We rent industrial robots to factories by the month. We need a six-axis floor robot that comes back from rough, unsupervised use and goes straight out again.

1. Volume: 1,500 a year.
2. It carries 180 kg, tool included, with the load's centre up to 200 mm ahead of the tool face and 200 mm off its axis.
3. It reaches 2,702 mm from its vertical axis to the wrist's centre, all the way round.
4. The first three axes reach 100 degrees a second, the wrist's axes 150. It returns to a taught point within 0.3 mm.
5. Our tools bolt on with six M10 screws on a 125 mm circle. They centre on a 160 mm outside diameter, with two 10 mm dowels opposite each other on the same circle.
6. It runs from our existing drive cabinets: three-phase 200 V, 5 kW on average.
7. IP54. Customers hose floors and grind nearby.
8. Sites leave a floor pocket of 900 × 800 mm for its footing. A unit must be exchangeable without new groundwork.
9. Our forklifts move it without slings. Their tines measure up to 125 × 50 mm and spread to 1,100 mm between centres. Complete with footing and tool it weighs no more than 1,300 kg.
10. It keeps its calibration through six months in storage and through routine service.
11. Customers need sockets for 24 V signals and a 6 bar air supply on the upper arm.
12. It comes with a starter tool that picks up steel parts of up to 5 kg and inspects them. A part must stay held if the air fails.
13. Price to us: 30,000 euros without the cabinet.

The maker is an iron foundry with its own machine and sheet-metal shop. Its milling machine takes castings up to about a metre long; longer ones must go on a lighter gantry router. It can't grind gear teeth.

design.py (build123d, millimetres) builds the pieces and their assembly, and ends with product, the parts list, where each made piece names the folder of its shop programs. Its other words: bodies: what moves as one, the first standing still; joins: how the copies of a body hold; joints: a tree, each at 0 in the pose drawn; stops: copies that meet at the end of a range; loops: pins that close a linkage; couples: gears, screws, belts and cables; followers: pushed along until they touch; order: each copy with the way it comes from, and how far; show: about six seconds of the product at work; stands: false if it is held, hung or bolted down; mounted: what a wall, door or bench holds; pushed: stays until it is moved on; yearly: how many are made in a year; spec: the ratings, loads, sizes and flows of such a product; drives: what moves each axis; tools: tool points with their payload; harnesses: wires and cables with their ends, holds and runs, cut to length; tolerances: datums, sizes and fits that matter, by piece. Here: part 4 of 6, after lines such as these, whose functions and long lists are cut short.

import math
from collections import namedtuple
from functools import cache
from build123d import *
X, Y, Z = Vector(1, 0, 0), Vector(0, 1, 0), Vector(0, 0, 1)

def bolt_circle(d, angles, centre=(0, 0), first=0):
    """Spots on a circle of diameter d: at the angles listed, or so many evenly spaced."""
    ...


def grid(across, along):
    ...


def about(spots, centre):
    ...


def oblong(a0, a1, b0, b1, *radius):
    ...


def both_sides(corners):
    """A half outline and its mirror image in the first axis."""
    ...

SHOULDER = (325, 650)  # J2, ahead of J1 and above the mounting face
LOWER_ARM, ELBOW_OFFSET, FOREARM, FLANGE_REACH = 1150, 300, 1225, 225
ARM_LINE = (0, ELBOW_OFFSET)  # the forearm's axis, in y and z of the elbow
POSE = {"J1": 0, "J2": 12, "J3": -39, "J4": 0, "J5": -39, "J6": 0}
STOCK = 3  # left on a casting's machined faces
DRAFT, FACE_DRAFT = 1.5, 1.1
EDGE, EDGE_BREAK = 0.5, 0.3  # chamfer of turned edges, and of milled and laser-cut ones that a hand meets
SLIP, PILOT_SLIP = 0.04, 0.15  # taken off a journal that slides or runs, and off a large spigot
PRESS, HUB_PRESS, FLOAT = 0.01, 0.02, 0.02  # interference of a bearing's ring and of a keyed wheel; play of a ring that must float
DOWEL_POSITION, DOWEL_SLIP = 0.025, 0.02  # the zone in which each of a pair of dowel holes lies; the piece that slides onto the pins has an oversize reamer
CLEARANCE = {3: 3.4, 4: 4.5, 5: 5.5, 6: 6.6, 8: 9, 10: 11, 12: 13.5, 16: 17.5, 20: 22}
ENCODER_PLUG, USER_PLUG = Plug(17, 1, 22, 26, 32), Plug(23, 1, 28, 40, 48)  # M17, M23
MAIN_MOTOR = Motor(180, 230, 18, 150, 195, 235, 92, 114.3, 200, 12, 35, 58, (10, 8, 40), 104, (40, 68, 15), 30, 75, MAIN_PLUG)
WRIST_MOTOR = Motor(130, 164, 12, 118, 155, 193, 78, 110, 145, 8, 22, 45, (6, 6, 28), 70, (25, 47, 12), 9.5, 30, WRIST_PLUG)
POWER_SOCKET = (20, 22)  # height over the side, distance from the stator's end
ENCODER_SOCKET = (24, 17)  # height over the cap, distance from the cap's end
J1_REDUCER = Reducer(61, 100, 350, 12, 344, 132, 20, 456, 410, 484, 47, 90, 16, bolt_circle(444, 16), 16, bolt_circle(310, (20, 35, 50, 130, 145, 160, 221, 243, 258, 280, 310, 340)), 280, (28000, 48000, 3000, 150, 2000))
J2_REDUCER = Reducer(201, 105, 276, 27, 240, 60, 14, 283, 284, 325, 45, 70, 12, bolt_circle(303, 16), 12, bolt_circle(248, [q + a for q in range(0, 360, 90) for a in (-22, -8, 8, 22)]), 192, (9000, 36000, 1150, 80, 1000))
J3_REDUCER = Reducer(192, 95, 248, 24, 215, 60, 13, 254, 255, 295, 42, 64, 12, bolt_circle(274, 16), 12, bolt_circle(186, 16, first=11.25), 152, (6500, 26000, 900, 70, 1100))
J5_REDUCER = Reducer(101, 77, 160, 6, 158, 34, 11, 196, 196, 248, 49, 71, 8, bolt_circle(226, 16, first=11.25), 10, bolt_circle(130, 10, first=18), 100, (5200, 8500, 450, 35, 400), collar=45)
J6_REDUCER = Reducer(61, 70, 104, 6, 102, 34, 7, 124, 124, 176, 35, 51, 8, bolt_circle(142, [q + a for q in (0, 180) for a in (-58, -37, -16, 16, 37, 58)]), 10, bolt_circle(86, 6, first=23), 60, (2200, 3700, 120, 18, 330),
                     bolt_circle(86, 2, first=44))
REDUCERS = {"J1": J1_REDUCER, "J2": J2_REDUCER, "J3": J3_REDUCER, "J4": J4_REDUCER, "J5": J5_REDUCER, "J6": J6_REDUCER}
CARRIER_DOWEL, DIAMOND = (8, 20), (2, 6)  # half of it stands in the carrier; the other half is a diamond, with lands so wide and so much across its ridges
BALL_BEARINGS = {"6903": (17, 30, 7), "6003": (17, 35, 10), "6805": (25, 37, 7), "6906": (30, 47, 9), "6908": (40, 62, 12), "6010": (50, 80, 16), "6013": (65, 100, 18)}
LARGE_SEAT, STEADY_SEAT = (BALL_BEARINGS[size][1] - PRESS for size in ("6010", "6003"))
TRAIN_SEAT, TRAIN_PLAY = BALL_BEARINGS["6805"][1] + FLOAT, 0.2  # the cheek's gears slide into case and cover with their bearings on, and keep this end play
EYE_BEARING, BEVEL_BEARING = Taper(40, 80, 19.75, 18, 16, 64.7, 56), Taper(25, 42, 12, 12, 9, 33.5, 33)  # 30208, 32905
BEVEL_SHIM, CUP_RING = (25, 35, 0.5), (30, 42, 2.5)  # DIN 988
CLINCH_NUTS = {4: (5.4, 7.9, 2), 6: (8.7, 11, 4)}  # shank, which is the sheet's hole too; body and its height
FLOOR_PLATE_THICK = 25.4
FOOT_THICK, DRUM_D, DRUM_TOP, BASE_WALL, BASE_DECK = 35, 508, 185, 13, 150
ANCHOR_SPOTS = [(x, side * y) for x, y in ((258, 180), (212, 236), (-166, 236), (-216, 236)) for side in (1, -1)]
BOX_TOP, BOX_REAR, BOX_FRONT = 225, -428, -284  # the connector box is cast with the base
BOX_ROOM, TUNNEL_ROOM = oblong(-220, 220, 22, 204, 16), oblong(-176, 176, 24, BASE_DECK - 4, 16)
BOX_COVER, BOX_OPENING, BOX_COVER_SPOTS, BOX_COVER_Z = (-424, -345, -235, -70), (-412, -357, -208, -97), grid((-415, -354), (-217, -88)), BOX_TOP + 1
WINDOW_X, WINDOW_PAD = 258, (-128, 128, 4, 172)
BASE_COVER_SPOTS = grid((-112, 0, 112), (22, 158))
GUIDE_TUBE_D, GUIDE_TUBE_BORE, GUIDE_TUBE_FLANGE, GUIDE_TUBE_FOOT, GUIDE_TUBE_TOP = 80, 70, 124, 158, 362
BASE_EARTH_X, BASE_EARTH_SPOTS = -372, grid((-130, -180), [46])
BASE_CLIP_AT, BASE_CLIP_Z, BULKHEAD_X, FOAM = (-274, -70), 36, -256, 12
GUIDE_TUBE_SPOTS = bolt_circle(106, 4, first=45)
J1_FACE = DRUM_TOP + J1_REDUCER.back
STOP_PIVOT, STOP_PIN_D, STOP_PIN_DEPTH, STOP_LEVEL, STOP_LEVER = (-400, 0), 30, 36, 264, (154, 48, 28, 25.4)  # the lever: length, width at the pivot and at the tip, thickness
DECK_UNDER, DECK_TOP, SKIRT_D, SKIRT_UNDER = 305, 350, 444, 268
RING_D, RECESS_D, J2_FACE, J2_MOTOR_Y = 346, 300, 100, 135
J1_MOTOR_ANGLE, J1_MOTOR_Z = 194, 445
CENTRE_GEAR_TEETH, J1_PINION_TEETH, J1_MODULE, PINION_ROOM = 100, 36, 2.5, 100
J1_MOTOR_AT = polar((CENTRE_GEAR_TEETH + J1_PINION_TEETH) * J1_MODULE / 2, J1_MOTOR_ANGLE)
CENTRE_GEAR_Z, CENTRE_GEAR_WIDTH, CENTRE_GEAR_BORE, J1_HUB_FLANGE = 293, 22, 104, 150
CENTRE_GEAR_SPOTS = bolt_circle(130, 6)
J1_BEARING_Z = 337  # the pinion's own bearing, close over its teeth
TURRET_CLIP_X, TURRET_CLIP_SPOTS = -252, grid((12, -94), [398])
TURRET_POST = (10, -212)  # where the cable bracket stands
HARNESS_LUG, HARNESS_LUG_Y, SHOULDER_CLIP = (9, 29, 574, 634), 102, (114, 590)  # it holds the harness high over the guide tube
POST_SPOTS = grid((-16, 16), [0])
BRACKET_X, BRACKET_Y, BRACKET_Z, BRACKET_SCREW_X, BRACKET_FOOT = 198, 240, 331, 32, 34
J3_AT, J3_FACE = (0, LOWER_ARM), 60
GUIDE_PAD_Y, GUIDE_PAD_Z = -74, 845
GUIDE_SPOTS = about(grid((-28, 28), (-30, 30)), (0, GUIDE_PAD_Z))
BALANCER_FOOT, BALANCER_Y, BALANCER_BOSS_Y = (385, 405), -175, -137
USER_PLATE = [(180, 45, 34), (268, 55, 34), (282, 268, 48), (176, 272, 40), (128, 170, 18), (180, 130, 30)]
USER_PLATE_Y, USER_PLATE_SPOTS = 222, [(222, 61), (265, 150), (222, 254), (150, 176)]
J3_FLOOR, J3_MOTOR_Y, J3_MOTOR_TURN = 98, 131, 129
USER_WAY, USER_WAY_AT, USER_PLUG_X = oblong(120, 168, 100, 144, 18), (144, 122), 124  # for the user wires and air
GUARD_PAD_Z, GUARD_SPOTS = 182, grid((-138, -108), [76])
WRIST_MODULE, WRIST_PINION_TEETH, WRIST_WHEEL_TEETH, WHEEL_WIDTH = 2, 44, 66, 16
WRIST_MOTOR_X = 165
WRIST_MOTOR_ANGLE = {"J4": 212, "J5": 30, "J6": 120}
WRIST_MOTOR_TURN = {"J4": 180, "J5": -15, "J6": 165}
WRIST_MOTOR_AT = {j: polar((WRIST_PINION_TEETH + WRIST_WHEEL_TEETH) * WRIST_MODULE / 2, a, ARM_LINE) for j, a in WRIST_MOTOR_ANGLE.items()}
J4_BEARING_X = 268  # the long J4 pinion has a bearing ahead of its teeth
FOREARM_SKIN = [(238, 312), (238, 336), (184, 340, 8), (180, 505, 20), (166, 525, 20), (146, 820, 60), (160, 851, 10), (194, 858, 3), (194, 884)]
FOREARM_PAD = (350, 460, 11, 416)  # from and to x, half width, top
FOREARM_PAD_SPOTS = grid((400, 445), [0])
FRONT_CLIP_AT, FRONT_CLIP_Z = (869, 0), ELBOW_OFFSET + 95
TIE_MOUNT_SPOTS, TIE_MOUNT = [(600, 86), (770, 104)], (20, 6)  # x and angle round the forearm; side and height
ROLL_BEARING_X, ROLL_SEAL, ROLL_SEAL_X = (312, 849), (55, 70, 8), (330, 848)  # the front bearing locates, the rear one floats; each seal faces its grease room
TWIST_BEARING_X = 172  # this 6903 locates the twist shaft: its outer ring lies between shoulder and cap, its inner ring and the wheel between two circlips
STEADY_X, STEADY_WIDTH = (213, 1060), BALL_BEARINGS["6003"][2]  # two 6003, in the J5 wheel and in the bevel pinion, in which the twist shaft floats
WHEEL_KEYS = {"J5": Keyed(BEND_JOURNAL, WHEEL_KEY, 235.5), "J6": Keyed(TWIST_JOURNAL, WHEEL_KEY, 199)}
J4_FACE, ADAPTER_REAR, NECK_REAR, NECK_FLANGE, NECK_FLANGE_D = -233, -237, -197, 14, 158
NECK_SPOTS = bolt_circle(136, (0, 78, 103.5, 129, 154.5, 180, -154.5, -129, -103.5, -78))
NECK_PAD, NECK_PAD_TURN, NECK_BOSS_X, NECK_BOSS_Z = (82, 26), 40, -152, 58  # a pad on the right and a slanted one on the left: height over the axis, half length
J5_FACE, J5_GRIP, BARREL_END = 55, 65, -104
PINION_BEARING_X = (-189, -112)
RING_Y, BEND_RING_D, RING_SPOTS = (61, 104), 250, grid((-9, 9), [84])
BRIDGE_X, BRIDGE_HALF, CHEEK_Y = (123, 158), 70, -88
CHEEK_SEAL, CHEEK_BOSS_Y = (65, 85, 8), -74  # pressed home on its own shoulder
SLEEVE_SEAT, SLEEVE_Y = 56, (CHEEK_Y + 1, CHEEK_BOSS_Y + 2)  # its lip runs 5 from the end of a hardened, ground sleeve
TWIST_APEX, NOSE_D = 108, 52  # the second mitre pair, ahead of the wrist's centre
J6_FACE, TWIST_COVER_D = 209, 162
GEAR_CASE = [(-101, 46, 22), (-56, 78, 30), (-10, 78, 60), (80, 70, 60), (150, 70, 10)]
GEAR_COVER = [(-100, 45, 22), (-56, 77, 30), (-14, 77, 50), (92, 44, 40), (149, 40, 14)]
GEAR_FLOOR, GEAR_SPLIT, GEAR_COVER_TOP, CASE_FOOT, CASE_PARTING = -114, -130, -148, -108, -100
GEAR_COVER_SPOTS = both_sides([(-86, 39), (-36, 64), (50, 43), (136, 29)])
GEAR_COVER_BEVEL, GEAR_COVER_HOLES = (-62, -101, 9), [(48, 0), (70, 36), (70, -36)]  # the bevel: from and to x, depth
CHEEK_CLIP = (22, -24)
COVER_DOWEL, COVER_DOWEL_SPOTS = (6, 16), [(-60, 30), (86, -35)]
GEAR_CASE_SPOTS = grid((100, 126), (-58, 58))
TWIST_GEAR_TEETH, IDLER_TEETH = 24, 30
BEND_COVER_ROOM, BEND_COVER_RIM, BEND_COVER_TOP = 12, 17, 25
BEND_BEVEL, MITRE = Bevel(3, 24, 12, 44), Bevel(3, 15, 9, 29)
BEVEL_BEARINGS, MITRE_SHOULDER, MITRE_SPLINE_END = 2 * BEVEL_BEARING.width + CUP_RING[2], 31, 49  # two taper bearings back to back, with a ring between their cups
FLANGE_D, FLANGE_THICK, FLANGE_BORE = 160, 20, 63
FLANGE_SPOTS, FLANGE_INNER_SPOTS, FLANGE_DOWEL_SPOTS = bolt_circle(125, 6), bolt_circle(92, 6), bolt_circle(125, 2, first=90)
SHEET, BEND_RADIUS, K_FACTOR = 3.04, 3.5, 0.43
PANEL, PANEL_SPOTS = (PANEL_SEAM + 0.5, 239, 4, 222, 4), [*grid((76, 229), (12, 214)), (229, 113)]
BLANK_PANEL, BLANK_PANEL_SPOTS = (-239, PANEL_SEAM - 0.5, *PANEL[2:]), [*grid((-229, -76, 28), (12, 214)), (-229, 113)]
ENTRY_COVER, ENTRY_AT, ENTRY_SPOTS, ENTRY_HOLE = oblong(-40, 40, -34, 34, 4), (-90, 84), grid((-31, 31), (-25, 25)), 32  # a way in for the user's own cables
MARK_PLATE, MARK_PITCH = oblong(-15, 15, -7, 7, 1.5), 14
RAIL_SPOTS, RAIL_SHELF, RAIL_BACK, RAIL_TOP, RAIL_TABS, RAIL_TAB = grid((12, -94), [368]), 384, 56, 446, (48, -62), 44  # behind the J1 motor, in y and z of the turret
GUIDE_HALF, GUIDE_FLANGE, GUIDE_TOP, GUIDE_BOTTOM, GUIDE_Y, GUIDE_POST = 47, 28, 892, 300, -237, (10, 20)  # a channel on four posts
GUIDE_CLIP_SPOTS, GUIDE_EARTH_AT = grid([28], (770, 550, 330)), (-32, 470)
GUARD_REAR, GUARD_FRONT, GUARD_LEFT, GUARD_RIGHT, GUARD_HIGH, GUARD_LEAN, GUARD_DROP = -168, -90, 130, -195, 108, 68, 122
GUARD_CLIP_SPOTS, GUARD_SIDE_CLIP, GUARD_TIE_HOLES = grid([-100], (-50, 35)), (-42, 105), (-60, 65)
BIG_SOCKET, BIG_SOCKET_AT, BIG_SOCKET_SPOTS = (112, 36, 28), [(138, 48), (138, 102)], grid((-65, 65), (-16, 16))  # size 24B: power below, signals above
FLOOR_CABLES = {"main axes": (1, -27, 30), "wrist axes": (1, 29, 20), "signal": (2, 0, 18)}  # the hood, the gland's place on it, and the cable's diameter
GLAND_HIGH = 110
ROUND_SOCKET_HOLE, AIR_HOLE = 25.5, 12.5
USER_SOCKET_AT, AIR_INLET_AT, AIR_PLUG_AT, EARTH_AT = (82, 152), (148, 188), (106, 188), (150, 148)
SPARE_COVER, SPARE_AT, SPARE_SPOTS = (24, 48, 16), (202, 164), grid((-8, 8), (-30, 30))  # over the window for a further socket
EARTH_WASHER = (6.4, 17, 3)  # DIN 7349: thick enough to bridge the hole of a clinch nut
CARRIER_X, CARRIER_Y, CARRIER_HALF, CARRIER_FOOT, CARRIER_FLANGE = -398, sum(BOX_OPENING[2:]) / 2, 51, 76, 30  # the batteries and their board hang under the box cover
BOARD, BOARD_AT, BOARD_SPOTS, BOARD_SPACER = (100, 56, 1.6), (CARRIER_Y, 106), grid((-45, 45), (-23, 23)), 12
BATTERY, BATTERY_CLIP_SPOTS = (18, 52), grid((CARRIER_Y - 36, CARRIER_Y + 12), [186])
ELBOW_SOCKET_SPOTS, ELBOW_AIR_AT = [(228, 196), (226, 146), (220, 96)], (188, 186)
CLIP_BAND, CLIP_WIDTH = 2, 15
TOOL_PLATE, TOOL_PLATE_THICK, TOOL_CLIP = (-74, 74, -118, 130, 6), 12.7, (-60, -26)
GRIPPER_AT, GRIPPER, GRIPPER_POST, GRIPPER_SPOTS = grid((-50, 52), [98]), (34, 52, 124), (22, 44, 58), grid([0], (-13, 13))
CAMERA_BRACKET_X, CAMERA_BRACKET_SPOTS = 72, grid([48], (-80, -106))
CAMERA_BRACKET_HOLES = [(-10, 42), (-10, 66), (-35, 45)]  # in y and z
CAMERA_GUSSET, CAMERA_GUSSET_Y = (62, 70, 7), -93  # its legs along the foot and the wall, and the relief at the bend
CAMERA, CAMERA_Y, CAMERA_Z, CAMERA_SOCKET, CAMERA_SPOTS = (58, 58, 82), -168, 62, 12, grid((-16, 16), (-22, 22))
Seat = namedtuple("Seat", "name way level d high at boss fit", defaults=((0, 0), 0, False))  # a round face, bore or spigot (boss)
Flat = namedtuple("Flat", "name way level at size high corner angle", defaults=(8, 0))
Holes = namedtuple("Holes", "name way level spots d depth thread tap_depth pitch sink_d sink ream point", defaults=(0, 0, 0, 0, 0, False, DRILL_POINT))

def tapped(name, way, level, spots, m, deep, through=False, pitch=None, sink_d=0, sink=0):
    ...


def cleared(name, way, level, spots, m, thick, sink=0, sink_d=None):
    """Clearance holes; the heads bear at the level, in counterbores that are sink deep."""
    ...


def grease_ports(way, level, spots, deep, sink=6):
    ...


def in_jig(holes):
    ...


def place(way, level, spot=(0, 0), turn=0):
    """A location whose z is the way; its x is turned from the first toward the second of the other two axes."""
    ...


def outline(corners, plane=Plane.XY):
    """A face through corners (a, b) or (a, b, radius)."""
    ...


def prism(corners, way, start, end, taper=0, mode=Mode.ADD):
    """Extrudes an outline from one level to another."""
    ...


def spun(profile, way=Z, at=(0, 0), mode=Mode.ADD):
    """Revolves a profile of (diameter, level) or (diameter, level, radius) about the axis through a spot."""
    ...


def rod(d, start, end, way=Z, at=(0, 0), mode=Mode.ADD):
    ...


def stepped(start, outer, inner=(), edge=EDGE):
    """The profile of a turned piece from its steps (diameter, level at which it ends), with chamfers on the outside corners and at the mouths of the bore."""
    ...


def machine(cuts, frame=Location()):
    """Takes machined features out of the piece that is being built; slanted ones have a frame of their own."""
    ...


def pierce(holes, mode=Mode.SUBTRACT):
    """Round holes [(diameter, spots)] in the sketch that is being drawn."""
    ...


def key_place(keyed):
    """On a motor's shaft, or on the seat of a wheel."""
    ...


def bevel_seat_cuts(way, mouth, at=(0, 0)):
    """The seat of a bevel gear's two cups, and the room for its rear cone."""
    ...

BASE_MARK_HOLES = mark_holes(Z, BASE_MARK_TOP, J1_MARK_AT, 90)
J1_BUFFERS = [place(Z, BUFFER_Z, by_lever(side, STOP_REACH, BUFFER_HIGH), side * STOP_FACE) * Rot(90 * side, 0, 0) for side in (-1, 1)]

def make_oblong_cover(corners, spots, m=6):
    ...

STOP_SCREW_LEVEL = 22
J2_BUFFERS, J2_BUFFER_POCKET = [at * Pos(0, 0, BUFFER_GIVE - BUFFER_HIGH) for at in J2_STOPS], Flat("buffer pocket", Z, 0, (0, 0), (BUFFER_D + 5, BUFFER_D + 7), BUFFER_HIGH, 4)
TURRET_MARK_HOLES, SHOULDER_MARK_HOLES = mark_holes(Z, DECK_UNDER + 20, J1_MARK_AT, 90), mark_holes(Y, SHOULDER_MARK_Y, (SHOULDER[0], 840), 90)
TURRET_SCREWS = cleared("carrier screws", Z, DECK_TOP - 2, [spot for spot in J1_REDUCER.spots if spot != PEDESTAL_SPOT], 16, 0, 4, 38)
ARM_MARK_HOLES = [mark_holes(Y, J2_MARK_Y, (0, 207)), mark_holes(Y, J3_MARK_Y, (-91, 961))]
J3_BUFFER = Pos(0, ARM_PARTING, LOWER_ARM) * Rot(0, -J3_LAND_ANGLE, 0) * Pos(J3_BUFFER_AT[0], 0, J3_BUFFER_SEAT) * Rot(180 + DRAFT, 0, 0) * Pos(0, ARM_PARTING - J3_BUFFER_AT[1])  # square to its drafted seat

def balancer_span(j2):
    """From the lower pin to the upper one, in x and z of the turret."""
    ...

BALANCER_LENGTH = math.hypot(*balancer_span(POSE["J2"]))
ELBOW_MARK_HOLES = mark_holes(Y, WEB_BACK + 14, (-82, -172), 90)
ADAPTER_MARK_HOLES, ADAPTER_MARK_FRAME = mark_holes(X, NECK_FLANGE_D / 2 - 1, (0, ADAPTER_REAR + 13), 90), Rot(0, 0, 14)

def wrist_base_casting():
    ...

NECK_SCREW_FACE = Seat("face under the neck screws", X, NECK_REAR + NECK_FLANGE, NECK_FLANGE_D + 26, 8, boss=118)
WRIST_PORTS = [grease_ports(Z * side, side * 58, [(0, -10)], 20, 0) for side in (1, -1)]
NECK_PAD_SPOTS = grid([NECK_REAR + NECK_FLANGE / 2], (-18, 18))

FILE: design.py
NECK_PAD_HOLES, NECK_PAD_FRAME = in_jig(tapped("left pad", Y, NECK_PAD[0], NECK_PAD_SPOTS, 5, 7)), Rot(NECK_PAD_TURN, 0, 0)
WRIST_JIG_CUTS = [*WRIST_PORTS, in_jig(tapped("neck boss", Z, NECK_BOSS_Z, [(NECK_BOSS_X, 0)], 6, 9))]
WRIST_BASE_CUTS = [
    Seat("neck face", -X, NECK_REAR, NECK_FLANGE_D + 32, 4),
    Seat("pinion bearing seat", -X, PINION_BEARING_X[1] + 16, LARGE_SEAT, PINION_BEARING_X[1] + 16 - NECK_REAR, fit=True),
    Seat("pinion way", -X, -90, 77, 6),
    cleared("neck screws", -X, NECK_REAR, NECK_SPOTS, 10, NECK_FLANGE + 3),
    NECK_SCREW_FACE,
    Seat("disc face", Y, J5_FACE + 4, 196, 5),
    Seat("J5 carrier seat", Y, J5_FACE, J5_REDUCER.face, 4, fit=True),
    Seat("mitre gear room", Y, -MITRE_SHOULDER, 54, 4),
    *bevel_seat_cuts(Y, -MITRE_SHOULDER),
    tapped("J5 carrier screws", Y, J5_FACE, J5_REDUCER.spots, 10, 18),
    Seat("barrel end", -Y, BARREL_END, 70, 4),
    Seat("cheek journal", -Y, CHEEK_Y + 1, 92, CHEEK_Y + 1 - BARREL_END, boss=BALL_BEARINGS["6010"][0] - FLOAT, fit=True),  # the reducer locates J5, so this bearing floats
    Seat("sleeve seat", -Y, SLEEVE_Y[1], 92, SLEEVE_Y[1] - SLEEVE_Y[0], boss=SLEEVE_SEAT + 2 * HUB_PRESS),
    Flat("right pad", -Y, -NECK_PAD[0], (NECK_PAD_SPOTS[0][0], 0), (40, 70), 4),
    tapped("right pad", -Y, -NECK_PAD[0], NECK_PAD_SPOTS, 6, 10),
    Holes("cross bore", -Y, BARREL_END, [(0, 0)], 34, 80),
]


def make_wrist_base():
    casting = wrist_base_casting()
    with BuildPart() as base:
        add(casting)
        machine(WRIST_BASE_CUTS + WRIST_JIG_CUTS)
        machine([NECK_PAD_HOLES], NECK_PAD_FRAME)
    return base.part


@cache
def bend_housing_casting():
    inner, outer = RING_Y
    rear, front = BRIDGE_X
    with BuildPart() as casting:
        spun([(0, inner), (BEND_RING_D, inner, 8), (BEND_RING_D + 2, outer + STOCK), (0, outer + STOCK)], Y)
        prism(both_sides([(70, 100), (rear, BRIDGE_HALF, 30), (front, BRIDGE_HALF)]), Y, inner + 1, outer - 8)
        spun([(0, inner - 1), (J5_REDUCER.body - 5, inner - 1), (J5_REDUCER.body - 8, outer + 5), (0, outer + 5)], Y, mode=Mode.SUBTRACT)
        prism([(CHEEK_Y - STOCK, -BRIDGE_HALF), (outer - 6, -BRIDGE_HALF, 6), (outer - 6, BRIDGE_HALF, 6), (CHEEK_Y - STOCK, BRIDGE_HALF)], X, rear, front + STOCK)
        prism(oblong(86, rear + 12, -BRIDGE_HALF, BRIDGE_HALF, 10), Y, CHEEK_Y - STOCK, CHEEK_Y + 26)
        spun([(0, CHEEK_Y - STOCK), (66, CHEEK_Y - STOCK), (66, 20, 14), (0, 20)], Y, (TWIST_APEX, 0))
        spun([(0, 111), (70, 111, 8), (76, rear + 1), (0, rear + 1)], X)
        spun([(0, CHEEK_Y - 5), (NOSE_D - 6, CHEEK_Y - 5), (NOSE_D - 6, CHEEK_Y + 24), (NOSE_D + 2, CHEEK_Y + 28), (NOSE_D + 2, 12, 10), (0, 12)], Y, (TWIST_APEX, 0), Mode.SUBTRACT)
        rod(56, 119, front + 5, X, mode=Mode.SUBTRACT)
    return casting.part


MITRE_PORT = grease_ports(Z, 33, [(TWIST_APEX, -4)], 14, 0)  # the inlet for the mitre pair and the J6 reducer, whose outlet is in the flange
RING_HOLES = in_jig(tapped("zero mark", Z, BEND_RING_D / 2 + 1, RING_SPOTS, 4, 8))
BEND_HOUSING_CUTS = [
    Seat("J5 case face", Y, RING_Y[1], BEND_RING_D + 16, 4),
    Seat("J5 case pilot", Y, RING_Y[0] - 0.5, J5_REDUCER.body, RING_Y[1] - RING_Y[0] + 0.5, fit=True),
    tapped("J5 case screws", Y, RING_Y[1], J5_REDUCER.case_spots, 8, 18),
    Flat("J6 case face", X, BRIDGE_X[1], (4, 0), (210, 160), 4),
    Seat("J6 case pilot", X, J6_FACE - J6_REDUCER.length - 1, J6_REDUCER.pilot, J6_REDUCER.length - J6_REDUCER.back + 1, fit=True),
    tapped("J6 case screws", X, BRIDGE_X[1], J6_REDUCER.case_spots, 8, 16),
    Flat("cheek face", -Y, CHEEK_Y, (117, 0), (104, 160), 4),
    Seat("nose seat", -Y, CHEEK_Y + 28, NOSE_D, 28, (TWIST_APEX, 0), fit=True),
    tapped("cheek screws", -Y, CHEEK_Y, GEAR_CASE_SPOTS, 10, 18),
]


def make_bend_housing():
    casting = bend_housing_casting()
    with BuildPart() as housing:
        add(casting)
        machine([*BEND_HOUSING_CUTS, MITRE_PORT, RING_HOLES])
    return housing.part


TRAIN_SPOTS = [(0, 0), (TWIST_APEX / 2, 0), (TWIST_APEX, 0)]


@cache
def gear_case_casting():
    with BuildPart() as casting:
        for end in (CHEEK_Y + STOCK, CASE_FOOT - 2):
            prism(both_sides(GEAR_CASE), Y, CASE_PARTING, end, taper=DRAFT)
        prism(both_sides(GEAR_COVER), Y, CASE_FOOT, GEAR_SPLIT - STOCK, taper=DRAFT)
        prism(both_sides([(-88, 39, 14), (-52, 65, 20), (-10, 65, 40), (62, 57, 12)]), Y, CHEEK_Y + STOCK, CASE_PARTING, taper=10, mode=Mode.SUBTRACT)
        spun([(0, CHEEK_Y - 14), (102, CHEEK_Y - 14), (99, CHEEK_BOSS_Y + STOCK), (0, CHEEK_BOSS_Y + STOCK)], Y)
        spun([(0, CHEEK_Y), (NOSE_D + 7, CHEEK_Y), (NOSE_D + 4, STOCK - MITRE_SHOULDER), (0, STOCK - MITRE_SHOULDER)], Y, (TWIST_APEX, 0))
    return casting.part


GEAR_CASE_SCREWS = cleared("case screws", -Y, CASE_FOOT, GEAR_CASE_SPOTS, 10, CHEEK_Y - CASE_FOOT, 4, 19)
GEAR_CASE_CUTS = [
    Seat("cover face", -Y, GEAR_SPLIT, 400, 4, (20, 0)),
    *[Seat("gear room", -Y, GEAR_FLOOR, d, GEAR_FLOOR - GEAR_SPLIT, at) for d, at in zip((58, 70, 58), TRAIN_SPOTS)],
    *[Seat("bearing seat", -Y, GEAR_FLOOR + 7, TRAIN_SEAT, 7, at, fit=True) for at in TRAIN_SPOTS],
    Seat("idler relief", -Y, GEAR_FLOOR + 8, 33, 1, TRAIN_SPOTS[1]),
    Holes("shaft bores", -Y, GEAR_FLOOR + 7, TRAIN_SPOTS[::2], 34, 64),
    GEAR_CASE_SCREWS,
    tapped("cover screws", -Y, GEAR_SPLIT, GEAR_COVER_SPOTS, 6, 12),
    Holes("cover dowels", -Y, GEAR_SPLIT, COVER_DOWEL_SPOTS, COVER_DOWEL[0], 9, ream=True),
    Seat("nose end", Y, -MITRE_SHOULDER, 70, 4, TRAIN_SPOTS[2]),
    Seat("cheek boss", Y, CHEEK_BOSS_Y, 110, 4),
    *[Flat("bolting face", Y, CHEEK_Y, (110, 57 * side), (112, 54), 4) for side in (1, -1)],
    Seat("nose", Y, CHEEK_Y, 114, -MITRE_SHOULDER - CHEEK_Y, TRAIN_SPOTS[2], NOSE_D - 2 * SLIP, True),
    *bevel_seat_cuts(Y, -MITRE_SHOULDER, TRAIN_SPOTS[2]),
    Seat("cheek seal seat", Y, CHEEK_BOSS_Y - CHEEK_SEAL[2], *CHEEK_SEAL[1:], fit=True),
    Seat("cheek bearing seat", Y, BARREL_END, LARGE_SEAT, CHEEK_BOSS_Y - CHEEK_SEAL[2] - BARREL_END, fit=True),
    Seat("cheek bearing relief", Y, BARREL_END - 1, 66, 1),
]


def make_gear_case():
    casting = gear_case_casting()
    with BuildPart() as case:
        add(casting)
        machine(GEAR_CASE_CUTS)
    return case.part


@cache
def gear_cover_casting():
    start, end, deep = GEAR_COVER_BEVEL
    with BuildPart() as casting:
        prism(both_sides(GEAR_COVER), Y, GEAR_SPLIT + STOCK, GEAR_COVER_TOP, taper=4)
        chamfer(casting.faces().sort_by(Axis.Y)[0].edges(), 7)
        prism([(start, GEAR_COVER_TOP), (end, GEAR_COVER_TOP + deep), (end, GEAR_COVER_TOP)], Z, -80, 80, mode=Mode.SUBTRACT)
    return casting.part


GEAR_COVER_SCREWS = cleared("cover screws", -Y, GEAR_SPLIT - 10, GEAR_COVER_SPOTS, 6, 10, 9, 13)
GEAR_COVER_PORTS = grease_ports(-Y, GEAR_COVER_TOP + 1, [(TWIST_APEX / 2, 27), (TWIST_APEX / 2, -27)], 20, 2)
GEAR_COVER_CUTS = [
    Seat("joint face", Y, GEAR_SPLIT, 400, 4, (20, 0)),
    *[Seat("bearing seat", Y, GEAR_SPLIT - 7 - TRAIN_PLAY, TRAIN_SEAT, 7 + TRAIN_PLAY, at, fit=True) for at in TRAIN_SPOTS],
    *[Seat("bearing relief", Y, GEAR_SPLIT - 8, 33, 1, at) for at in TRAIN_SPOTS],
    Holes("dowels", Y, GEAR_SPLIT, COVER_DOWEL_SPOTS, COVER_DOWEL[0] + DOWEL_SLIP, 10, ream=True),
    GEAR_COVER_SCREWS, GEAR_COVER_PORTS,
    tapped("user holes", -Y, GEAR_COVER_TOP, GEAR_COVER_HOLES, 4, 5),
    tapped("clip screw", -Y, GEAR_COVER_TOP, [CHEEK_CLIP], 6, 10),
]


def make_gear_cover():
    casting = gear_cover_casting()
    with BuildPart() as cover:
        add(casting)
        machine(GEAR_COVER_CUTS)
    return cover.part


@cache
def bend_cover_casting():
    """z runs outward from the reducer's flange."""
    with BuildPart() as casting:
        spun([(0, BEND_COVER_ROOM), (J5_REDUCER.pilot - 10, BEND_COVER_ROOM, 5), (J5_REDUCER.pilot - 6, -STOCK), (BEND_RING_D - 0.8, -STOCK), (BEND_RING_D, BEND_COVER_ROOM), (BEND_RING_D - 1, BEND_COVER_RIM, 3),
              (202, BEND_COVER_RIM, 3), (190, BEND_COVER_TOP - 2, 4), (132, BEND_COVER_TOP - 2), (126, BEND_COVER_TOP), (0, BEND_COVER_TOP)])
    return casting.part


BEND_COVER_SCREWS = cleared("case screws", Z, 8, J5_REDUCER.case_spots, 8, 8, 10)
BEND_COVER_PORTS = grease_ports(Z, BEND_COVER_TOP - 1, [(0, 0), (0, -42)], 16, 2)
BEND_COVER_CUTS = [Seat("joint face", -Z, 0, BEND_RING_D + 16, 4), Seat("pilot", -Z, 11, J5_REDUCER.pilot, 11, fit=True), BEND_COVER_SCREWS, BEND_COVER_PORTS]


def make_bend_cover():
    casting = bend_cover_casting()
    with BuildPart() as cover:
        add(casting)
        machine(BEND_COVER_CUTS)
    return cover.part


TWIST_COVER_FRONT = FLANGE_REACH - FLANGE_THICK - 1 - J6_FACE
TWIST_COVER = stepped(-J6_REDUCER.front, [(TWIST_COVER_D, TWIST_COVER_FRONT)], [(J6_REDUCER.body + PILOT_SLIP, TWIST_COVER_FRONT)])
TWIST_COVER_SCREWS = cleared("case screws", Z, TWIST_COVER_FRONT - 9, J6_REDUCER.case_spots, 8, 21, 9)


def make_twist_cover():
    """The ring round the J6 reducer, in that one's frame; a gap of 1 to the flange shields the seal."""
    with BuildPart() as cover:
        spun(TWIST_COVER)
        machine([TWIST_COVER_SCREWS])
    return cover.part


TOOL_FLANGE = stepped(-FLANGE_THICK, [(FLANGE_D, 0)], [(J6_REDUCER.face, J6_FACE - FLANGE_REACH), (9, -7), (FLANGE_BORE, 0)])
FLANGE_SCREWS = cleared("carrier screws", Z, -10.5, J6_REDUCER.spots, 10, 6, 10.5)
FLANGE_PORT = tapped("grease port", Z, -7, [(0, 0)], 10, 9, through=True, pitch=1)
TOOL_FLANGE_CUTS = [FLANGE_SCREWS, FLANGE_PORT, tapped("tool screws", Z, 0, FLANGE_SPOTS + FLANGE_INNER_SPOTS, 10, FLANGE_THICK, through=True), Holes("dowels", Z, 0, FLANGE_DOWEL_SPOTS, 10, 10, ream=True),
                    Holes("carrier dowels", Z, 0, J6_REDUCER.dowels, CARRIER_DOWEL[0], FLANGE_REACH - J6_FACE + 1, ream=True)]


def make_tool_flange():
    with BuildPart() as flange:
        spun(TOOL_FLANGE)
        machine(TOOL_FLANGE_CUTS)
    return flange.part


# ---- Bent sheet: a flat blank and its bends (the way to the flange, the distance of the bend line, the angle)
Blank = namedtuple("Blank", "corners holes bends nuts windows", defaults=((), ()))


def bend_allowance(angle=90):
    return math.radians(abs(angle)) * (BEND_RADIUS + K_FACTOR * SHEET)


SETBACK = bend_allowance() / 2 - BEND_RADIUS  # from a flange's inner face to its bend line


def make_bent(blank, brushed=False):
    """A blank that is too long for the tumbler has its outline broken by a brush."""
    with BuildPart() as sheet:
        with BuildSketch():
            add(outline(blank.corners))
            for window in blank.windows:
                add(outline(window), mode=Mode.SUBTRACT)
            pierce([*blank.holes, *[(CLINCH_NUTS[m][0], spots) for m, spots in blank.nuts]])
        extrude(amount=SHEET)
        if brushed:
            chamfer([edge for face in sheet.faces().filter_by(Plane.XY) for edge in face.outer_wire().edges()], EDGE_BREAK)
        for way, line, angle in blank.bends:
            start = Plane(way * (line - bend_allowance(angle) / 2), z_dir=way)
            axis = Axis(start.origin + Z * (SHEET + BEND_RADIUS if angle > 0 else -BEND_RADIUS), way.cross(Z) * angle)
            leg = split(sheet.part, start, Keep.TOP, Mode.PRIVATE).solids().sort_by(SortBy.VOLUME)[-1]
            flange = leg.split(start.offset(bend_allowance(angle)), Keep.TOP)
            add(leg, mode=Mode.SUBTRACT)
            revolve(leg.faces().sort_by(Axis((0, 0, 0), way))[0], axis, abs(angle))
            add(flange.translate(way * -bend_allowance(angle)).rotate(axis, abs(angle)))
    return sheet.part


POST_BACK, POST_CLIP = 24, 52


def cable_bracket_blank():
    line = POST_BACK + SETBACK
    return Blank(oblong(-28, 28, -12, line + SETBACK + POST_CLIP + 44, 5), [(CLEARANCE[6], POST_SPOTS)], [(Y, line, 90)], [(6, [(0, line + SETBACK + POST_CLIP - SHEET)])])


def harness_guide_blank():
    """In x and z of the lower arm; its flanges stand outward, on both sides of the harness."""
    line = GUIDE_HALF + SETBACK
    edge = line + SETBACK + GUIDE_FLANGE
    return Blank(oblong(-edge, edge, GUIDE_BOTTOM, GUIDE_TOP, 20), [(CLEARANCE[8], GUIDE_SPOTS)], [(X, line, 90), (-X, line, 90)], [(6, [*GUIDE_CLIP_SPOTS, GUIDE_EARTH_AT])])


def cable_guard_blank():
    """In x and y of the elbow."""
    top, side = GUARD_REAR - GUARD_HIGH, GUARD_RIGHT - SETBACK
    corners = [(GUARD_FRONT, 92, 6), (GUARD_REAR + 14, GUARD_LEFT, 6), (GUARD_REAR - 56, GUARD_LEFT, 6), (top, 90, 6), (top, -85, 6), (GUARD_REAR - 56, -GUARD_LEFT, 6), (GUARD_REAR + 14, -GUARD_LEFT, 3), (GUARD_REAR + 14, side - 55, 10),
               (-95, side - GUARD_DROP, 10), (-20, side - GUARD_DROP, 10), (-20, side - 50, 10), (GUARD_FRONT, side - 18, 10)]
    clip = (GUARD_SIDE_CLIP[0], side - SETBACK - GUARD_PAD_Z + GUARD_SIDE_CLIP[1])
    return Blank(corners, [(CLEARANCE[8], GUARD_SPOTS), (5, grid([top + 8], GUARD_TIE_HOLES))], [(-X, -GUARD_REAR, GUARD_LEAN), (-Y, -side, -90)], [(6, [*GUARD_CLIP_SPOTS, clip])])


def camera_bracket_blank():
    """In x and y of the tool."""
    line = CAMERA_BRACKET_X + SETBACK
    down = line + SETBACK - TOOL_PLATE_THICK - SHEET
    toe = CAMERA_BRACKET_X - CAMERA_GUSSET[0] - 6
    corners = [(toe, -66, 4), (toe, TOOL_PLATE[2], 4), (line + 14, TOOL_PLATE[2], 3), (line + 14, CAMERA_Y - 26, 4), (down + CAMERA_Z + 34, CAMERA_Y - 26, 4), (down + CAMERA_Z + 34, -135, 20),
               (down + 78, 10, 6), (line + 14, 10, 4), (line + 14, -66, 3)]
    return Blank(corners, [(CLEARANCE[6], CAMERA_BRACKET_SPOTS), (CLEARANCE[6], [(down + CAMERA_Z + z, CAMERA_Y + y) for y, z in CAMERA_SPOTS]), (18, [(down + CAMERA_Z, CAMERA_Y)]),
                           (CLEARANCE[5], [(down + z, y) for y, z in CAMERA_BRACKET_HOLES])], [(X, line, 90)])


def connector_plate_blank():
    (long, wide, _), (across_spare, along_spare, _) = BIG_SOCKET, SPARE_COVER
    windows = [about(oblong(-long / 2, long / 2, -wide / 2, wide / 2, 2), at) for at in BIG_SOCKET_AT] + [about(oblong(2 - across_spare / 2, across_spare / 2 - 2, 2 - along_spare / 2, along_spare / 2 - 2, 2), SPARE_AT)]
    return Blank(oblong(*PANEL), [(CLEARANCE[6], PANEL_SPOTS), (ROUND_SOCKET_HOLE, [USER_SOCKET_AT]), (AIR_HOLE, [AIR_INLET_AT, AIR_PLUG_AT])], [],
                 [(4, [s for at in BIG_SOCKET_AT for s in about(BIG_SOCKET_SPOTS, at)] + about(SPARE_SPOTS, SPARE_AT)), (6, [EARTH_AT])], windows)


def rear_plate_blank():
    return Blank(oblong(*BLANK_PANEL), [(CLEARANCE[6], BLANK_PANEL_SPOTS), (ENTRY_HOLE, [ENTRY_AT])], [], [(4, about(ENTRY_SPOTS, ENTRY_AT))])


def battery_carrier_blank():
    """In y and z of the base; its flange is spot-welded under the box cover."""
    line = BOX_COVER_Z - SHEET + SETBACK
    return Blank(oblong(CARRIER_Y - CARRIER_HALF, CARRIER_Y + CARRIER_HALF, CARRIER_FOOT, line + SETBACK + CARRIER_FLANGE, 5), [(CLEARANCE[3], about(BOARD_SPOTS, BOARD_AT))], [(Y, line, 90)], [(6, BATTERY_CLIP_SPOTS)])


def harness_rail_blank():
    """A shelf under the harness, in y of the turret and backward from the pedestal; one leg goes down the pedestal, two tabs stand up behind."""
    leg, back = SETBACK - SHEET, RAIL_BACK + SETBACK
    down, up = -leg - SETBACK - RAIL_SHELF, back + SETBACK - RAIL_SHELF - SHEET
    right, left, foot = RAIL_SPOTS[1][0] - 12, RAIL_TABS[0] + RAIL_TAB / 2, down + RAIL_SPOTS[0][1] - 8
    tabs = [(y + side * RAIL_TAB / 2, height, 3) for y in RAIL_TABS for side, height in ((1, back + 14), (1, up + RAIL_TOP), (-1, up + RAIL_TOP), (-1, back + 14))]
    ties = [spot for y in RAIL_TABS for spot in about(grid((-12, 12), (-10, -32)), (y, up + RAIL_TOP))]
    return Blank([(right, back + 14, 4), (right, foot, 4), (left, foot, 4), *tabs[1:]], [(CLEARANCE[6], about(RAIL_SPOTS, (0, down))), (4, ties)], [(Y, back, 90), (-Y, leg, -90)])


def user_plate_blank():
    return Blank(USER_PLATE, [(CLEARANCE[6], USER_PLATE_SPOTS), (ROUND_SOCKET_HOLE, ELBOW_SOCKET_SPOTS), (AIR_HOLE, [ELBOW_AIR_AT])], [])


def make_connector_plate():
    return make_bent(connector_plate_blank())


def make_rear_plate():
    return make_bent(rear_plate_blank())


def make_entry_cover():
    return make_oblong_cover(ENTRY_COVER, ENTRY_SPOTS, 4)


def make_mark_plate():
    return make_oblong_cover(MARK_PLATE, bolt_circle(MARK_PITCH, 2), 4)


def make_battery_carrier():
    return make_bent(battery_carrier_blank())


def make_harness_rail():
    return make_bent(harness_rail_blank())


def make_cable_bracket():
    return make_bent(cable_bracket_blank())


def make_guide_post():
    with BuildPart() as post:
        spun(oblong(*GUIDE_POST, 0, GUIDE_PAD_Y - GUIDE_Y))
    return post.part


def make_harness_guide():
    return make_bent(harness_guide_blank(), brushed=True)


def make_cable_guard():
    return make_bent(cable_guard_blank(), brushed=True)


def make_user_plate():
    return make_bent(user_plate_blank())


def make_camera_bracket():
    return make_bent(camera_bracket_blank())


def make_camera_gusset():
    foot, wall, relief = CAMERA_GUSSET
    with BuildPart() as gusset:
        prism([(-relief, 0), (0, relief), (0, wall), (-4, wall), (-foot, 4), (-foot, 0)], Z, 0, SHEET)
    return gusset.part


# ---- Wiring hardware
def clip_centre(d):
    return d / 2 + CLIP_BAND + 10, 0, d / 2 + CLIP_BAND


@cache
def make_p_clip(d):
    """The screw stands on the origin; the bundle runs along y."""
    x, _, z = clip_centre(d)
    with BuildPart() as clip:
        rod(d + 2 * CLIP_BAND, -CLIP_WIDTH / 2, CLIP_WIDTH / 2, Y, (x, z))
        prism(oblong(-8, x, 0, CLIP_BAND), Y, -CLIP_WIDTH / 2, CLIP_WIDTH / 2)
        rod(d, -CLIP_WIDTH, CLIP_WIDTH, Y, (x, z), Mode.SUBTRACT)
        rod(CLEARANCE[6], 0, CLIP_BAND, mode=Mode.SUBTRACT)
    return clip.part


# Closed-cell foam round the harness keeps dust and splash from the backs of the sockets. What falls down the guide tube leaves by the slots under the foot.
BASE_BULKHEAD = (TUNNEL_ROOM, 35, (BASE_CLIP_AT[1] + clip_centre(35)[0], BASE_CLIP_Z + clip_centre(35)[2]))  # outline, hole and its place
ELBOW_BULKHEAD = (USER_WAY, 16, USER_WAY_AT)


def make_foam_bulkhead(corners, hole, at):
    with BuildPart() as bulkhead:
        prism(corners, Z, 0, FOAM)
        rod(hole, 0, FOAM, Z, at, Mode.SUBTRACT)
    return bulkhead.part


def make_base_bulkhead():
    return make_foam_bulkhead(*BASE_BULKHEAD)


def make_elbow_bulkhead():
    return make_foam_bulkhead(*ELBOW_BULKHEAD)


@cache
def make_angled_plug(size):
    """It sits 12 deep on its socket, whose mouth is z = 0; the cable leaves toward +x."""
    socket, _, d, high, arm = size
    with BuildPart() as plug:
        spun([(0, -12), (d, -12), (d, 6), (0.8 * d, 8), (0.8 * d, high - 12 + 0.42 * d, 0.3 * d), (0, high - 12 + 0.42 * d)])
        spun([(0, 0), (0.68 * d, 0), (0.68 * d, arm - 14), (0.8 * d, arm - 13), (0.8 * d, arm, 2), (0, arm)], X, (0, high - 12))
        rod(socket, -12, 0, mode=Mode.SUBTRACT)
    return plug.part


def make_big_socket():
    long, wide, high = BIG_SOCKET
    with BuildPart() as socket:
        with BuildSketch():
            RectangleRounded(long + 30, wide + 8, 4)
            pierce([(CLEARANCE[4], BIG_SOCKET_SPOTS)])
        extrude(amount=5)
        prism(oblong(1 - long / 2, long / 2 - 1, 1 - wide / 2, wide / 2 - 1, 3), Z, -10, high)
        for side in (1, -1):  # the two latch levers, shut over the hood's ends
            pivot, grip = side * (long / 2 - 16), side * (long / 2 + 18)
            rod(8, -wide / 2 - 7.5, wide / 2 + 7.5, Y, (pivot, 11))
            for y in (-wide / 2 - 6.5, wide / 2 + 4.5):
                prism([(pivot - side * 7, 6, 2), (pivot + side * 7, 6, 2), (grip, high), (grip, high + 16), (pivot - side * 7, high, 4)], Y, y, y + 2)
            prism(oblong(grip - side * 2, grip, high, high + 16), Y, -wide / 2 - 6, wide / 2 + 6)
    return socket.part


def make_big_hood(n):
    """A hood with a gland for each of its floor cables."""
    long, wide, high = BIG_SOCKET
    with BuildPart() as hood:
        prism(oblong(-4 - long / 2, long / 2 + 4, -4 - wide / 2, wide / 2 + 4, 7), Z, high - 12, high + 64, taper=2)
        fillet(hood.faces().sort_by(Axis.Z)[-1].edges(), 4)
        for _, x, d in (cable for cable in FLOOR_CABLES.values() if cable[0] == n):
            spun(stepped(high + 60, [(d + 10, high + 70), (d + 18, high + 92), (d + 8, high + GLAND_HIGH)]), Z, (x, 0))
        prism(oblong(1 - long / 2, long / 2 - 1, 1 - wide / 2, wide / 2 - 1, 3), Z, 0, high, mode=Mode.SUBTRACT)
    return hood.part


def make_spare_cover():
    wide, long, high = SPARE_COVER
    with BuildPart() as cover:
        with BuildSketch():
            RectangleRounded(wide + 4, long + 22, 3)
            pierce([(CLEARANCE[4], SPARE_SPOTS)])
        extrude(amount=5)
        prism(oblong(-wide / 2, wide / 2, -long / 2, long / 2, 3), Z, 5, high, taper=3)
    return cover.part


@cache
def make_bulkhead(shank, flange, nose, high):
    """A round socket or air union; the plate's outer face is z = 0."""
    with BuildPart() as fitting:
        spun(stepped(-14, [(shank, 0), (flange, 4), (nose, high)]))
    return fitting.part


@cache
def make_panel_nut(thread, flats):
    with BuildPart() as nut:
        with BuildSketch():
            RegularPolygon(flats / 2, 6, major_radius=False)
            Circle(thread / 2, mode=Mode.SUBTRACT)
        extrude(amount=4)
    return nut.part


@cache
def make_socket_cap():
    with BuildPart() as cap:
        spun([(USER_PLUG.thread, 10), (35, 10), (35, 36, 4), (0, 36), (0, 22), (USER_PLUG.thread, 22)])
    return cap.part


def make_battery_board():
    with BuildPart() as board:
        with BuildSketch():
            Rectangle(*BOARD[:2])
            pierce([(3.2, BOARD_SPOTS)])
        extrude(amount=BOARD[2])
    return board.part


def make_board_spacer():
    with BuildPart() as spacer:
        with BuildSketch():
            RegularPolygon(2.75, 6, major_radius=False)
            Circle(1.5, mode=Mode.SUBTRACT)
        extrude(amount=BOARD_SPACER)
    return spacer.part


# ---- Tool
TOOL_SCREWS = cleared("flange screws", Z, TOOL_PLATE_THICK, FLANGE_SPOTS, 10, TOOL_PLATE_THICK)
GRIPPER_SCREWS = cleared("gripper screws", -Z, 7, [s for at in GRIPPER_AT for s in about(GRIPPER_SPOTS, at)], 6, 7, 7)
TOOL_PLATE_CUTS = [TOOL_SCREWS, tapped("camera bracket and clip", Z, TOOL_PLATE_THICK, [*CAMERA_BRACKET_SPOTS, TOOL_CLIP], 6, TOOL_PLATE_THICK, through=True),
                   Holes("dowels", Z, TOOL_PLATE_THICK, FLANGE_DOWEL_SPOTS, 10 + DOWEL_SLIP, TOOL_PLATE_THICK + 1, ream=True), GRIPPER_SCREWS]


def make_tool_plate():
    with BuildPart() as plate:
        prism(oblong(*TOOL_PLATE), Z, 0, TOOL_PLATE_THICK)
        machine(TOOL_PLATE_CUTS)
    return plate.part


GRIPPER_POST_CUTS = [cleared("screws", Z, GRIPPER_POST[2], GRIPPER_SPOTS, 6, GRIPPER_POST[2])]


def make_gripper_post():
    with BuildPart() as post:
        Box(*GRIPPER_POST, align=(Align.CENTER, Align.CENTER, Align.MIN))
        machine(GRIPPER_POST_CUTS)
    return post.part


def make_gripper():
    """A spring holds a permanent magnet against the pole face, and air lifts it to let go; so the part stays held if the air fails."""
    wide, long, high = GRIPPER
    with BuildPart() as gripper:
        prism(oblong(-wide / 2, wide / 2, -long / 2, long / 2, 3), Z, 0, high)
        rod(12, -wide / 2 - 12, 0, X, (0, high - 16))
        with BuildSketch():
            pierce([(6, GRIPPER_SPOTS)], Mode.ADD)
        extrude(amount=14, mode=Mode.SUBTRACT)
    return gripper.part


def make_camera():
    """Its mounting side is x = 0, and it looks along z."""
    wide, long, high = CAMERA
    with BuildPart() as camera:
        prism(oblong(0, wide, -long / 2, long / 2, 5), Z, -high / 2, high / 2)
        rod(36, high / 2 - 3, high / 2, Z, (wide / 2, 0), Mode.SUBTRACT)
        rod(12, -CAMERA_SOCKET, 0, X)
        with BuildSketch(Plane.YZ):
            pierce([(6, CAMERA_SPOTS)], Mode.ADD)
        extrude(amount=12, mode=Mode.SUBTRACT)
    return camera.part


# ---- Frames
BASE = Pos(0, 0, FLOOR_PLATE_THICK) * Rot(0, 0, -90)
TURRET = BASE * Rot(0, 0, POSE["J1"])
ARM = TURRET * Pos(SHOULDER[0], 0, SHOULDER[1]) * Rot(0, POSE["J2"], 0)
ELBOW = ARM * Pos(0, 0, LOWER_ARM) * Rot(0, -POSE["J3"], 0)
ROLL = ELBOW * Pos(FOREARM, 0, ELBOW_OFFSET) * Rot(POSE["J4"], 0, 0)
BEND = ROLL * Rot(0, -POSE["J5"], 0)
TOOL = BEND * place(X, FLANGE_REACH, turn=POSE["J6"])
SHAFTS = ELBOW * place(X, 0, ARM_LINE)

BALANCER = TURRET * Pos(BALANCER_FOOT[0], BALANCER_Y, BALANCER_FOOT[1]) * Rot(0, math.degrees(math.atan2(*balancer_span(POSE["J2"]))), 0)
EYES = [BALANCER, BALANCER * Pos(0, 0, BALANCER_LENGTH) * Rot(0, 180, 0)]
REDUCER_AT = {"J1": TURRET * place(Z, J1_FACE), "J2": TURRET * place(Y, J2_FACE, SHOULDER), "J3": ELBOW * place(Y, J3_FACE),
              "J4": ROLL * place(X, J4_FACE), "J5": ROLL * place(-Y, J5_FACE), "J6": BEND * place(X, J6_FACE, turn=POSE["J6"])}
CASE_AT = {"J1": BASE * place(Z, J1_FACE), "J2": ARM * place(Y, J2_FACE), "J3": ARM * place(Y, J3_FACE, J3_AT),
           "J4": ELBOW * place(X, FOREARM + J4_FACE, ARM_LINE), "J5": BEND * place(-Y, J5_FACE), "J6": BEND * place(X, J6_FACE)}
MOTOR_AT = {"J1": TURRET * place(Z, J1_MOTOR_Z, J1_MOTOR_AT, -90), "J2": TURRET * place(Y, J2_MOTOR_Y, SHOULDER, -90), "J3": ELBOW * place(Y, J3_MOTOR_Y, turn=J3_MOTOR_TURN),
            **{j: ELBOW * place(-X, WRIST_MOTOR_X, at, WRIST_MOTOR_TURN[j]) for j, at in WRIST_MOTOR_AT.items()}}
MOTORS = {j: MAIN_MOTOR if j < "J4" else WRIST_MOTOR for j in MOTOR_AT}
MAIN_AT, WRIST_AT = list(MOTOR_AT.values())[:3], list(MOTOR_AT.values())[3:]
J3_BASE_AT = ELBOW * place(Y, J3_FLOOR, turn=J3_MOTOR_TURN)
BEND_COVER_AT = BEND * place(Y, J5_FACE + J5_REDUCER.back)
BRACKETS_AT = [TURRET * Pos(x, side * BRACKET_Y, BRACKET_Z) * Rot(0, 0, 90 - 90 * side) for side, x in grid((1, -1), (BRACKET_X, -BRACKET_X))]


def meshing(turn, count, toward, mate):
    """How a spur gear stands whose partner has a tooth at turn, and from which it lies at the angle toward."""
    return toward + 180 + 180 / mate - (turn - toward) * count / mate


IDLER_TURN = meshing(180 - POSE["J5"], TWIST_GEAR_TEETH, 0, IDLER_TEETH)
TWIST_TURN = meshing(IDLER_TURN, IDLER_TEETH, 0, TWIST_GEAR_TEETH)
ROTOR_AT = {**MOTOR_AT, "J1": TURRET * place(Z, J1_MOTOR_Z, J1_MOTOR_AT, meshing(0, CENTRE_GEAR_TEETH, J1_MOTOR_ANGLE, J1_PINION_TEETH)),
            **{j: ELBOW * place(-X, WRIST_MOTOR_X, at, meshing(0, WRIST_WHEEL_TEETH, WRIST_MOTOR_ANGLE[j], WRIST_PINION_TEETH)) for j, at in WRIST_MOTOR_AT.items()}}
MAIN_ROTORS, WRIST_ROTORS = list(ROTOR_AT.values())[:3], list(ROTOR_AT.values())[3:]
INPUT_END = {"J2": J2_FACE - J2_REDUCER.length - 4 - J2_MOTOR_Y, "J3": J3_FACE - J3_REDUCER.length + 5 - J3_MOTOR_Y}
MITRES_AT = [ROLL * place(-X, 0), ROLL * place(-Y, 0, turn=180), BEND * place(-Y, 0, TRAIN_SPOTS[2], TWIST_TURN), BEND * place(X, TWIST_APEX, turn=-TWIST_TURN)]
BEND_WHEEL_AT = ROLL * place(Y, 0, turn=180 + 180 / BEND_BEVEL.count)
SHANKS_AT = [at * Pos(0, 0, MITRE_SHOULDER) for at in MITRES_AT] + [BEND_WHEEL_AT * Pos(0, 0, J5_FACE)]
TAPERS_AT = [at * place(way, z) for at in SHANKS_AT for way, z in ((-Z, BEVEL_BEARING.width), (Z, BEVEL_BEARING.width + CUP_RING[2]))]
BEARINGS_6805 = [BEND * place(-Y, y, at) for y in (GEAR_FLOOR + 7, GEAR_SPLIT) for at in TRAIN_SPOTS]
PINION_BEARINGS = {"J1": "6013", "J4": "6908"}
J1_BEARING_AT, J4_BEARING_AT = TURRET * place(Z, J1_BEARING_Z, J1_MOTOR_AT), ELBOW * place(X, J4_BEARING_X, WRIST_MOTOR_AT["J4"])
WHEEL_KEYS_AT = [SHAFTS * key_place(keyed) for keyed in WHEEL_KEYS.values()]
TWIST_BEARING_AT, STEADIES_AT = SHAFTS * Pos(0, 0, TWIST_BEARING_X), [SHAFTS * Pos(0, 0, x) for x in STEADY_X]
BUFFERS_AT = [BASE * at for at in J1_BUFFERS] + [TURRET * at for at in J2_BUFFERS] + [ARM * J3_BUFFER]
BEARINGS_6010 = [*[SHAFTS * Pos(0, 0, x) for x in ROLL_BEARING_X], *[ROLL * place(X, x) for x in PINION_BEARING_X], ROLL * place(-Y, CHEEK_Y)]

PANEL_X = BOX_REAR - SHEET
PANEL_OUT = [BASE * place(-X, PANEL_X, at) for at in BIG_SOCKET_AT]
SPARE_OUT, ENTRY_OUT, AIR_PLUG_OUT = (BASE * place(-X, PANEL_X, at) for at in (SPARE_AT, ENTRY_AT, AIR_PLUG_AT))
SOCKETS_AT = [BASE * place(-X, PANEL_X, USER_SOCKET_AT), *[ELBOW * place(Y, USER_PLATE_Y + SHEET, at) for at in ELBOW_SOCKET_SPOTS]]
UNIONS_AT = [BASE * place(-X, PANEL_X, AIR_INLET_AT), ELBOW * place(Y, USER_PLATE_Y + SHEET, ELBOW_AIR_AT)]
EARTHS_AT = [BASE * place(X, BOX_REAR, EARTH_AT, 160), *[BASE * place(-X, BASE_EARTH_X, at, 40) for at in BASE_EARTH_SPOTS], ARM * place(-Y, GUIDE_Y - SHEET, GUIDE_EARTH_AT, -90)]  # each wire leaves along x
POST_AT = TURRET * place(Z, DECK_TOP - 1, TURRET_POST, 180)
CLIPS_AT = {
    35: [BASE * place(Z, BASE_CLIP_Z, BASE_CLIP_AT, 90), TURRET * place(-X, HARNESS_LUG[0], SHOULDER_CLIP, 90)],
    32: [TURRET * place(-X, TURRET_CLIP_X, at, 90) for at in TURRET_CLIP_SPOTS],
    42: [POST_AT * place(Y, POST_BACK + SHEET, (0, POST_CLIP), 90), *[ARM * place(-Y, GUIDE_Y - SHEET, at, 180) for at in GUIDE_CLIP_SPOTS[::-1]]],
    28: [ELBOW * place(-Y, GUARD_RIGHT - SHEET, GUARD_SIDE_CLIP, 176), ELBOW * place(Z, GUARD_PAD_Z + SHEET, GUARD_CLIP_SPOTS[0], 180)],
    22: [ELBOW * place(Z, GUARD_PAD_Z + SHEET, GUARD_CLIP_SPOTS[1], 170)],
    18: [BASE * place(X, CARRIER_X, at) for at in BATTERY_CLIP_SPOTS],
    12: [ELBOW * place(Z, FOREARM_PAD[3], FOREARM_PAD_SPOTS[0], -90), ELBOW * place(Z, FRONT_CLIP_Z, FRONT_CLIP_AT, -90), ROLL * place(-Y, -NECK_PAD[0], NECK_PAD_SPOTS[1], 90),
         BEND * place(-Y, GEAR_COVER_TOP, CHEEK_CLIP, 90), TOOL * place(Z, TOOL_PLATE_THICK, TOOL_CLIP, -90)],
}
PLUG_TURN = {"J1": (-135, -165), "J2": (20, -10), "J3": (-90, 0), "J4": (90, 90), "J5": (90, 90), "J6": (150, 155)}  # the way each motor's power and encoder cables leave
PLUGS_AT = {
    "power": {j: MOTOR_AT[j] * place(X, m.side / 2 + POWER_SOCKET[0], (0, m.stator - POWER_SOCKET[1]), PLUG_TURN[j][0]) for j, m in MOTORS.items()},
    "encoder": {j: MOTOR_AT[j] * place(X, m.encoder_d / 2 + ENCODER_SOCKET[0], (0, m.length - ENCODER_SOCKET[1]), PLUG_TURN[j][1]) for j, m in MOTORS.items()},
}
TOOL_PLUG_AT = SOCKETS_AT[3] * place(Z, 22, turn=-140)
GRIPPERS_AT = [TOOL * place(Z, TOOL_PLATE_THICK + GRIPPER_POST[2], at) for at in GRIPPER_AT]
CAMERA_AT = TOOL * Pos(CAMERA_BRACKET_X + SHEET, CAMERA_Y, CAMERA_Z)


def on_forearm(x, angle):
    """A place on the forearm's taper."""
    (wide, start, _), (narrow, end, _) = FOREARM_SKIN[4:6]
    slope = (wide - narrow) / 2 / (end - start)
    return SHAFTS * Rot(0, 0, angle) * Pos(wide / 2 - slope * (x - start), 0, x) * Rot(0, 90 - math.degrees(math.atan(slope)), 0)


TIE_MOUNTS_AT = [on_forearm(*spot) for spot in TIE_MOUNT_SPOTS]


def heads(frame, way, level, spots):
    return [frame * place(way, level, spot) for spot in spots]


def in_holes(frame, holes):
    return heads(frame, holes.way, holes.level, holes.spots)


def on_case(joint):
    return heads(CASE_AT[joint], Z, -REDUCERS[joint].front, REDUCERS[joint].case_spots)


MARKS = [("base", BASE, BASE_MARK_HOLES), ("turret", TURRET, TURRET_MARK_HOLES), ("turret", TURRET, SHOULDER_MARK_HOLES), *[("lower arm", ARM, holes) for holes in ARM_MARK_HOLES],
         ("elbow", ELBOW, ELBOW_MARK_HOLES), ("wrist", ROLL * place(X, 0) * ADAPTER_MARK_FRAME, ADAPTER_MARK_HOLES)]
MARKS_AT = [Plane((a.position + b.position) / 2, x_dir=a.position - b.position, z_dir=a.z_axis.direction).location for _, frame, holes in MARKS for a, b in [in_holes(frame, holes)]]
SCREWS = {  # thread, length and places
    "Anchor screw": (20, 60, heads(BASE, Z, FOOT_THICK + 3, ANCHOR_SPOTS)),
    "Base cover screw": (6, 12, heads(BASE, X, WINDOW_X + SHEET, BASE_COVER_SPOTS)),
    "Box screw": (6, 12, heads(BASE, Z, BOX_COVER_Z + SHEET, BOX_COVER_SPOTS)),
    "Panel screw": (6, 12, heads(BASE, -X, PANEL_X, PANEL_SPOTS)),
    "Rear plate screw": (6, 12, heads(BASE, -X, PANEL_X, BLANK_PANEL_SPOTS)),
    "Entry screw": (4, 10, heads(ENTRY_OUT, Z, SHEET, ENTRY_SPOTS)),
    "Mark screw": (4, 10, [at for mark in MARKS_AT for at in heads(mark, Z, SHEET, bolt_circle(MARK_PITCH, 2))]),
    "Rail screw": (6, 12, heads(TURRET, -X, TURRET_CLIP_X - SHEET, RAIL_SPOTS)),
    "Socket screw": (4, 10, [at for socket in PANEL_OUT for at in heads(socket, Z, 5, BIG_SOCKET_SPOTS)] + heads(SPARE_OUT, Z, 5, SPARE_SPOTS)),
    "Spacer screw": (3, 8, heads(BASE, -X, CARRIER_X - SHEET, about(BOARD_SPOTS, BOARD_AT))),
    "Board screw": (3, 6, heads(BASE, X, CARRIER_X + BOARD_SPACER + BOARD[2], about(BOARD_SPOTS, BOARD_AT))),
    "Earth screw": (6, 12, [at * Pos(0, 0, EARTH_WASHER[2]) for at in EARTHS_AT]),
    "Guide tube screw": (6, 20, heads(BASE, Z, GUIDE_TUBE_FOOT + 8, GUIDE_TUBE_SPOTS)),
    "Stop screw": (8, 70, heads(BASE, Z, STOP_LEVEL + STOP_SCREW_LEVEL, [STOP_PIVOT])),
    "J1 case screw": (16, 65, on_case("J1")),
    "Centre gear screw": (8, 25, heads(TURRET, Z, CENTRE_GEAR_Z + 12, CENTRE_GEAR_SPOTS)),
    "J1 carrier screw": (16, 100, heads(TURRET, Z, TURRET_SCREWS.level, J1_REDUCER.spots)),
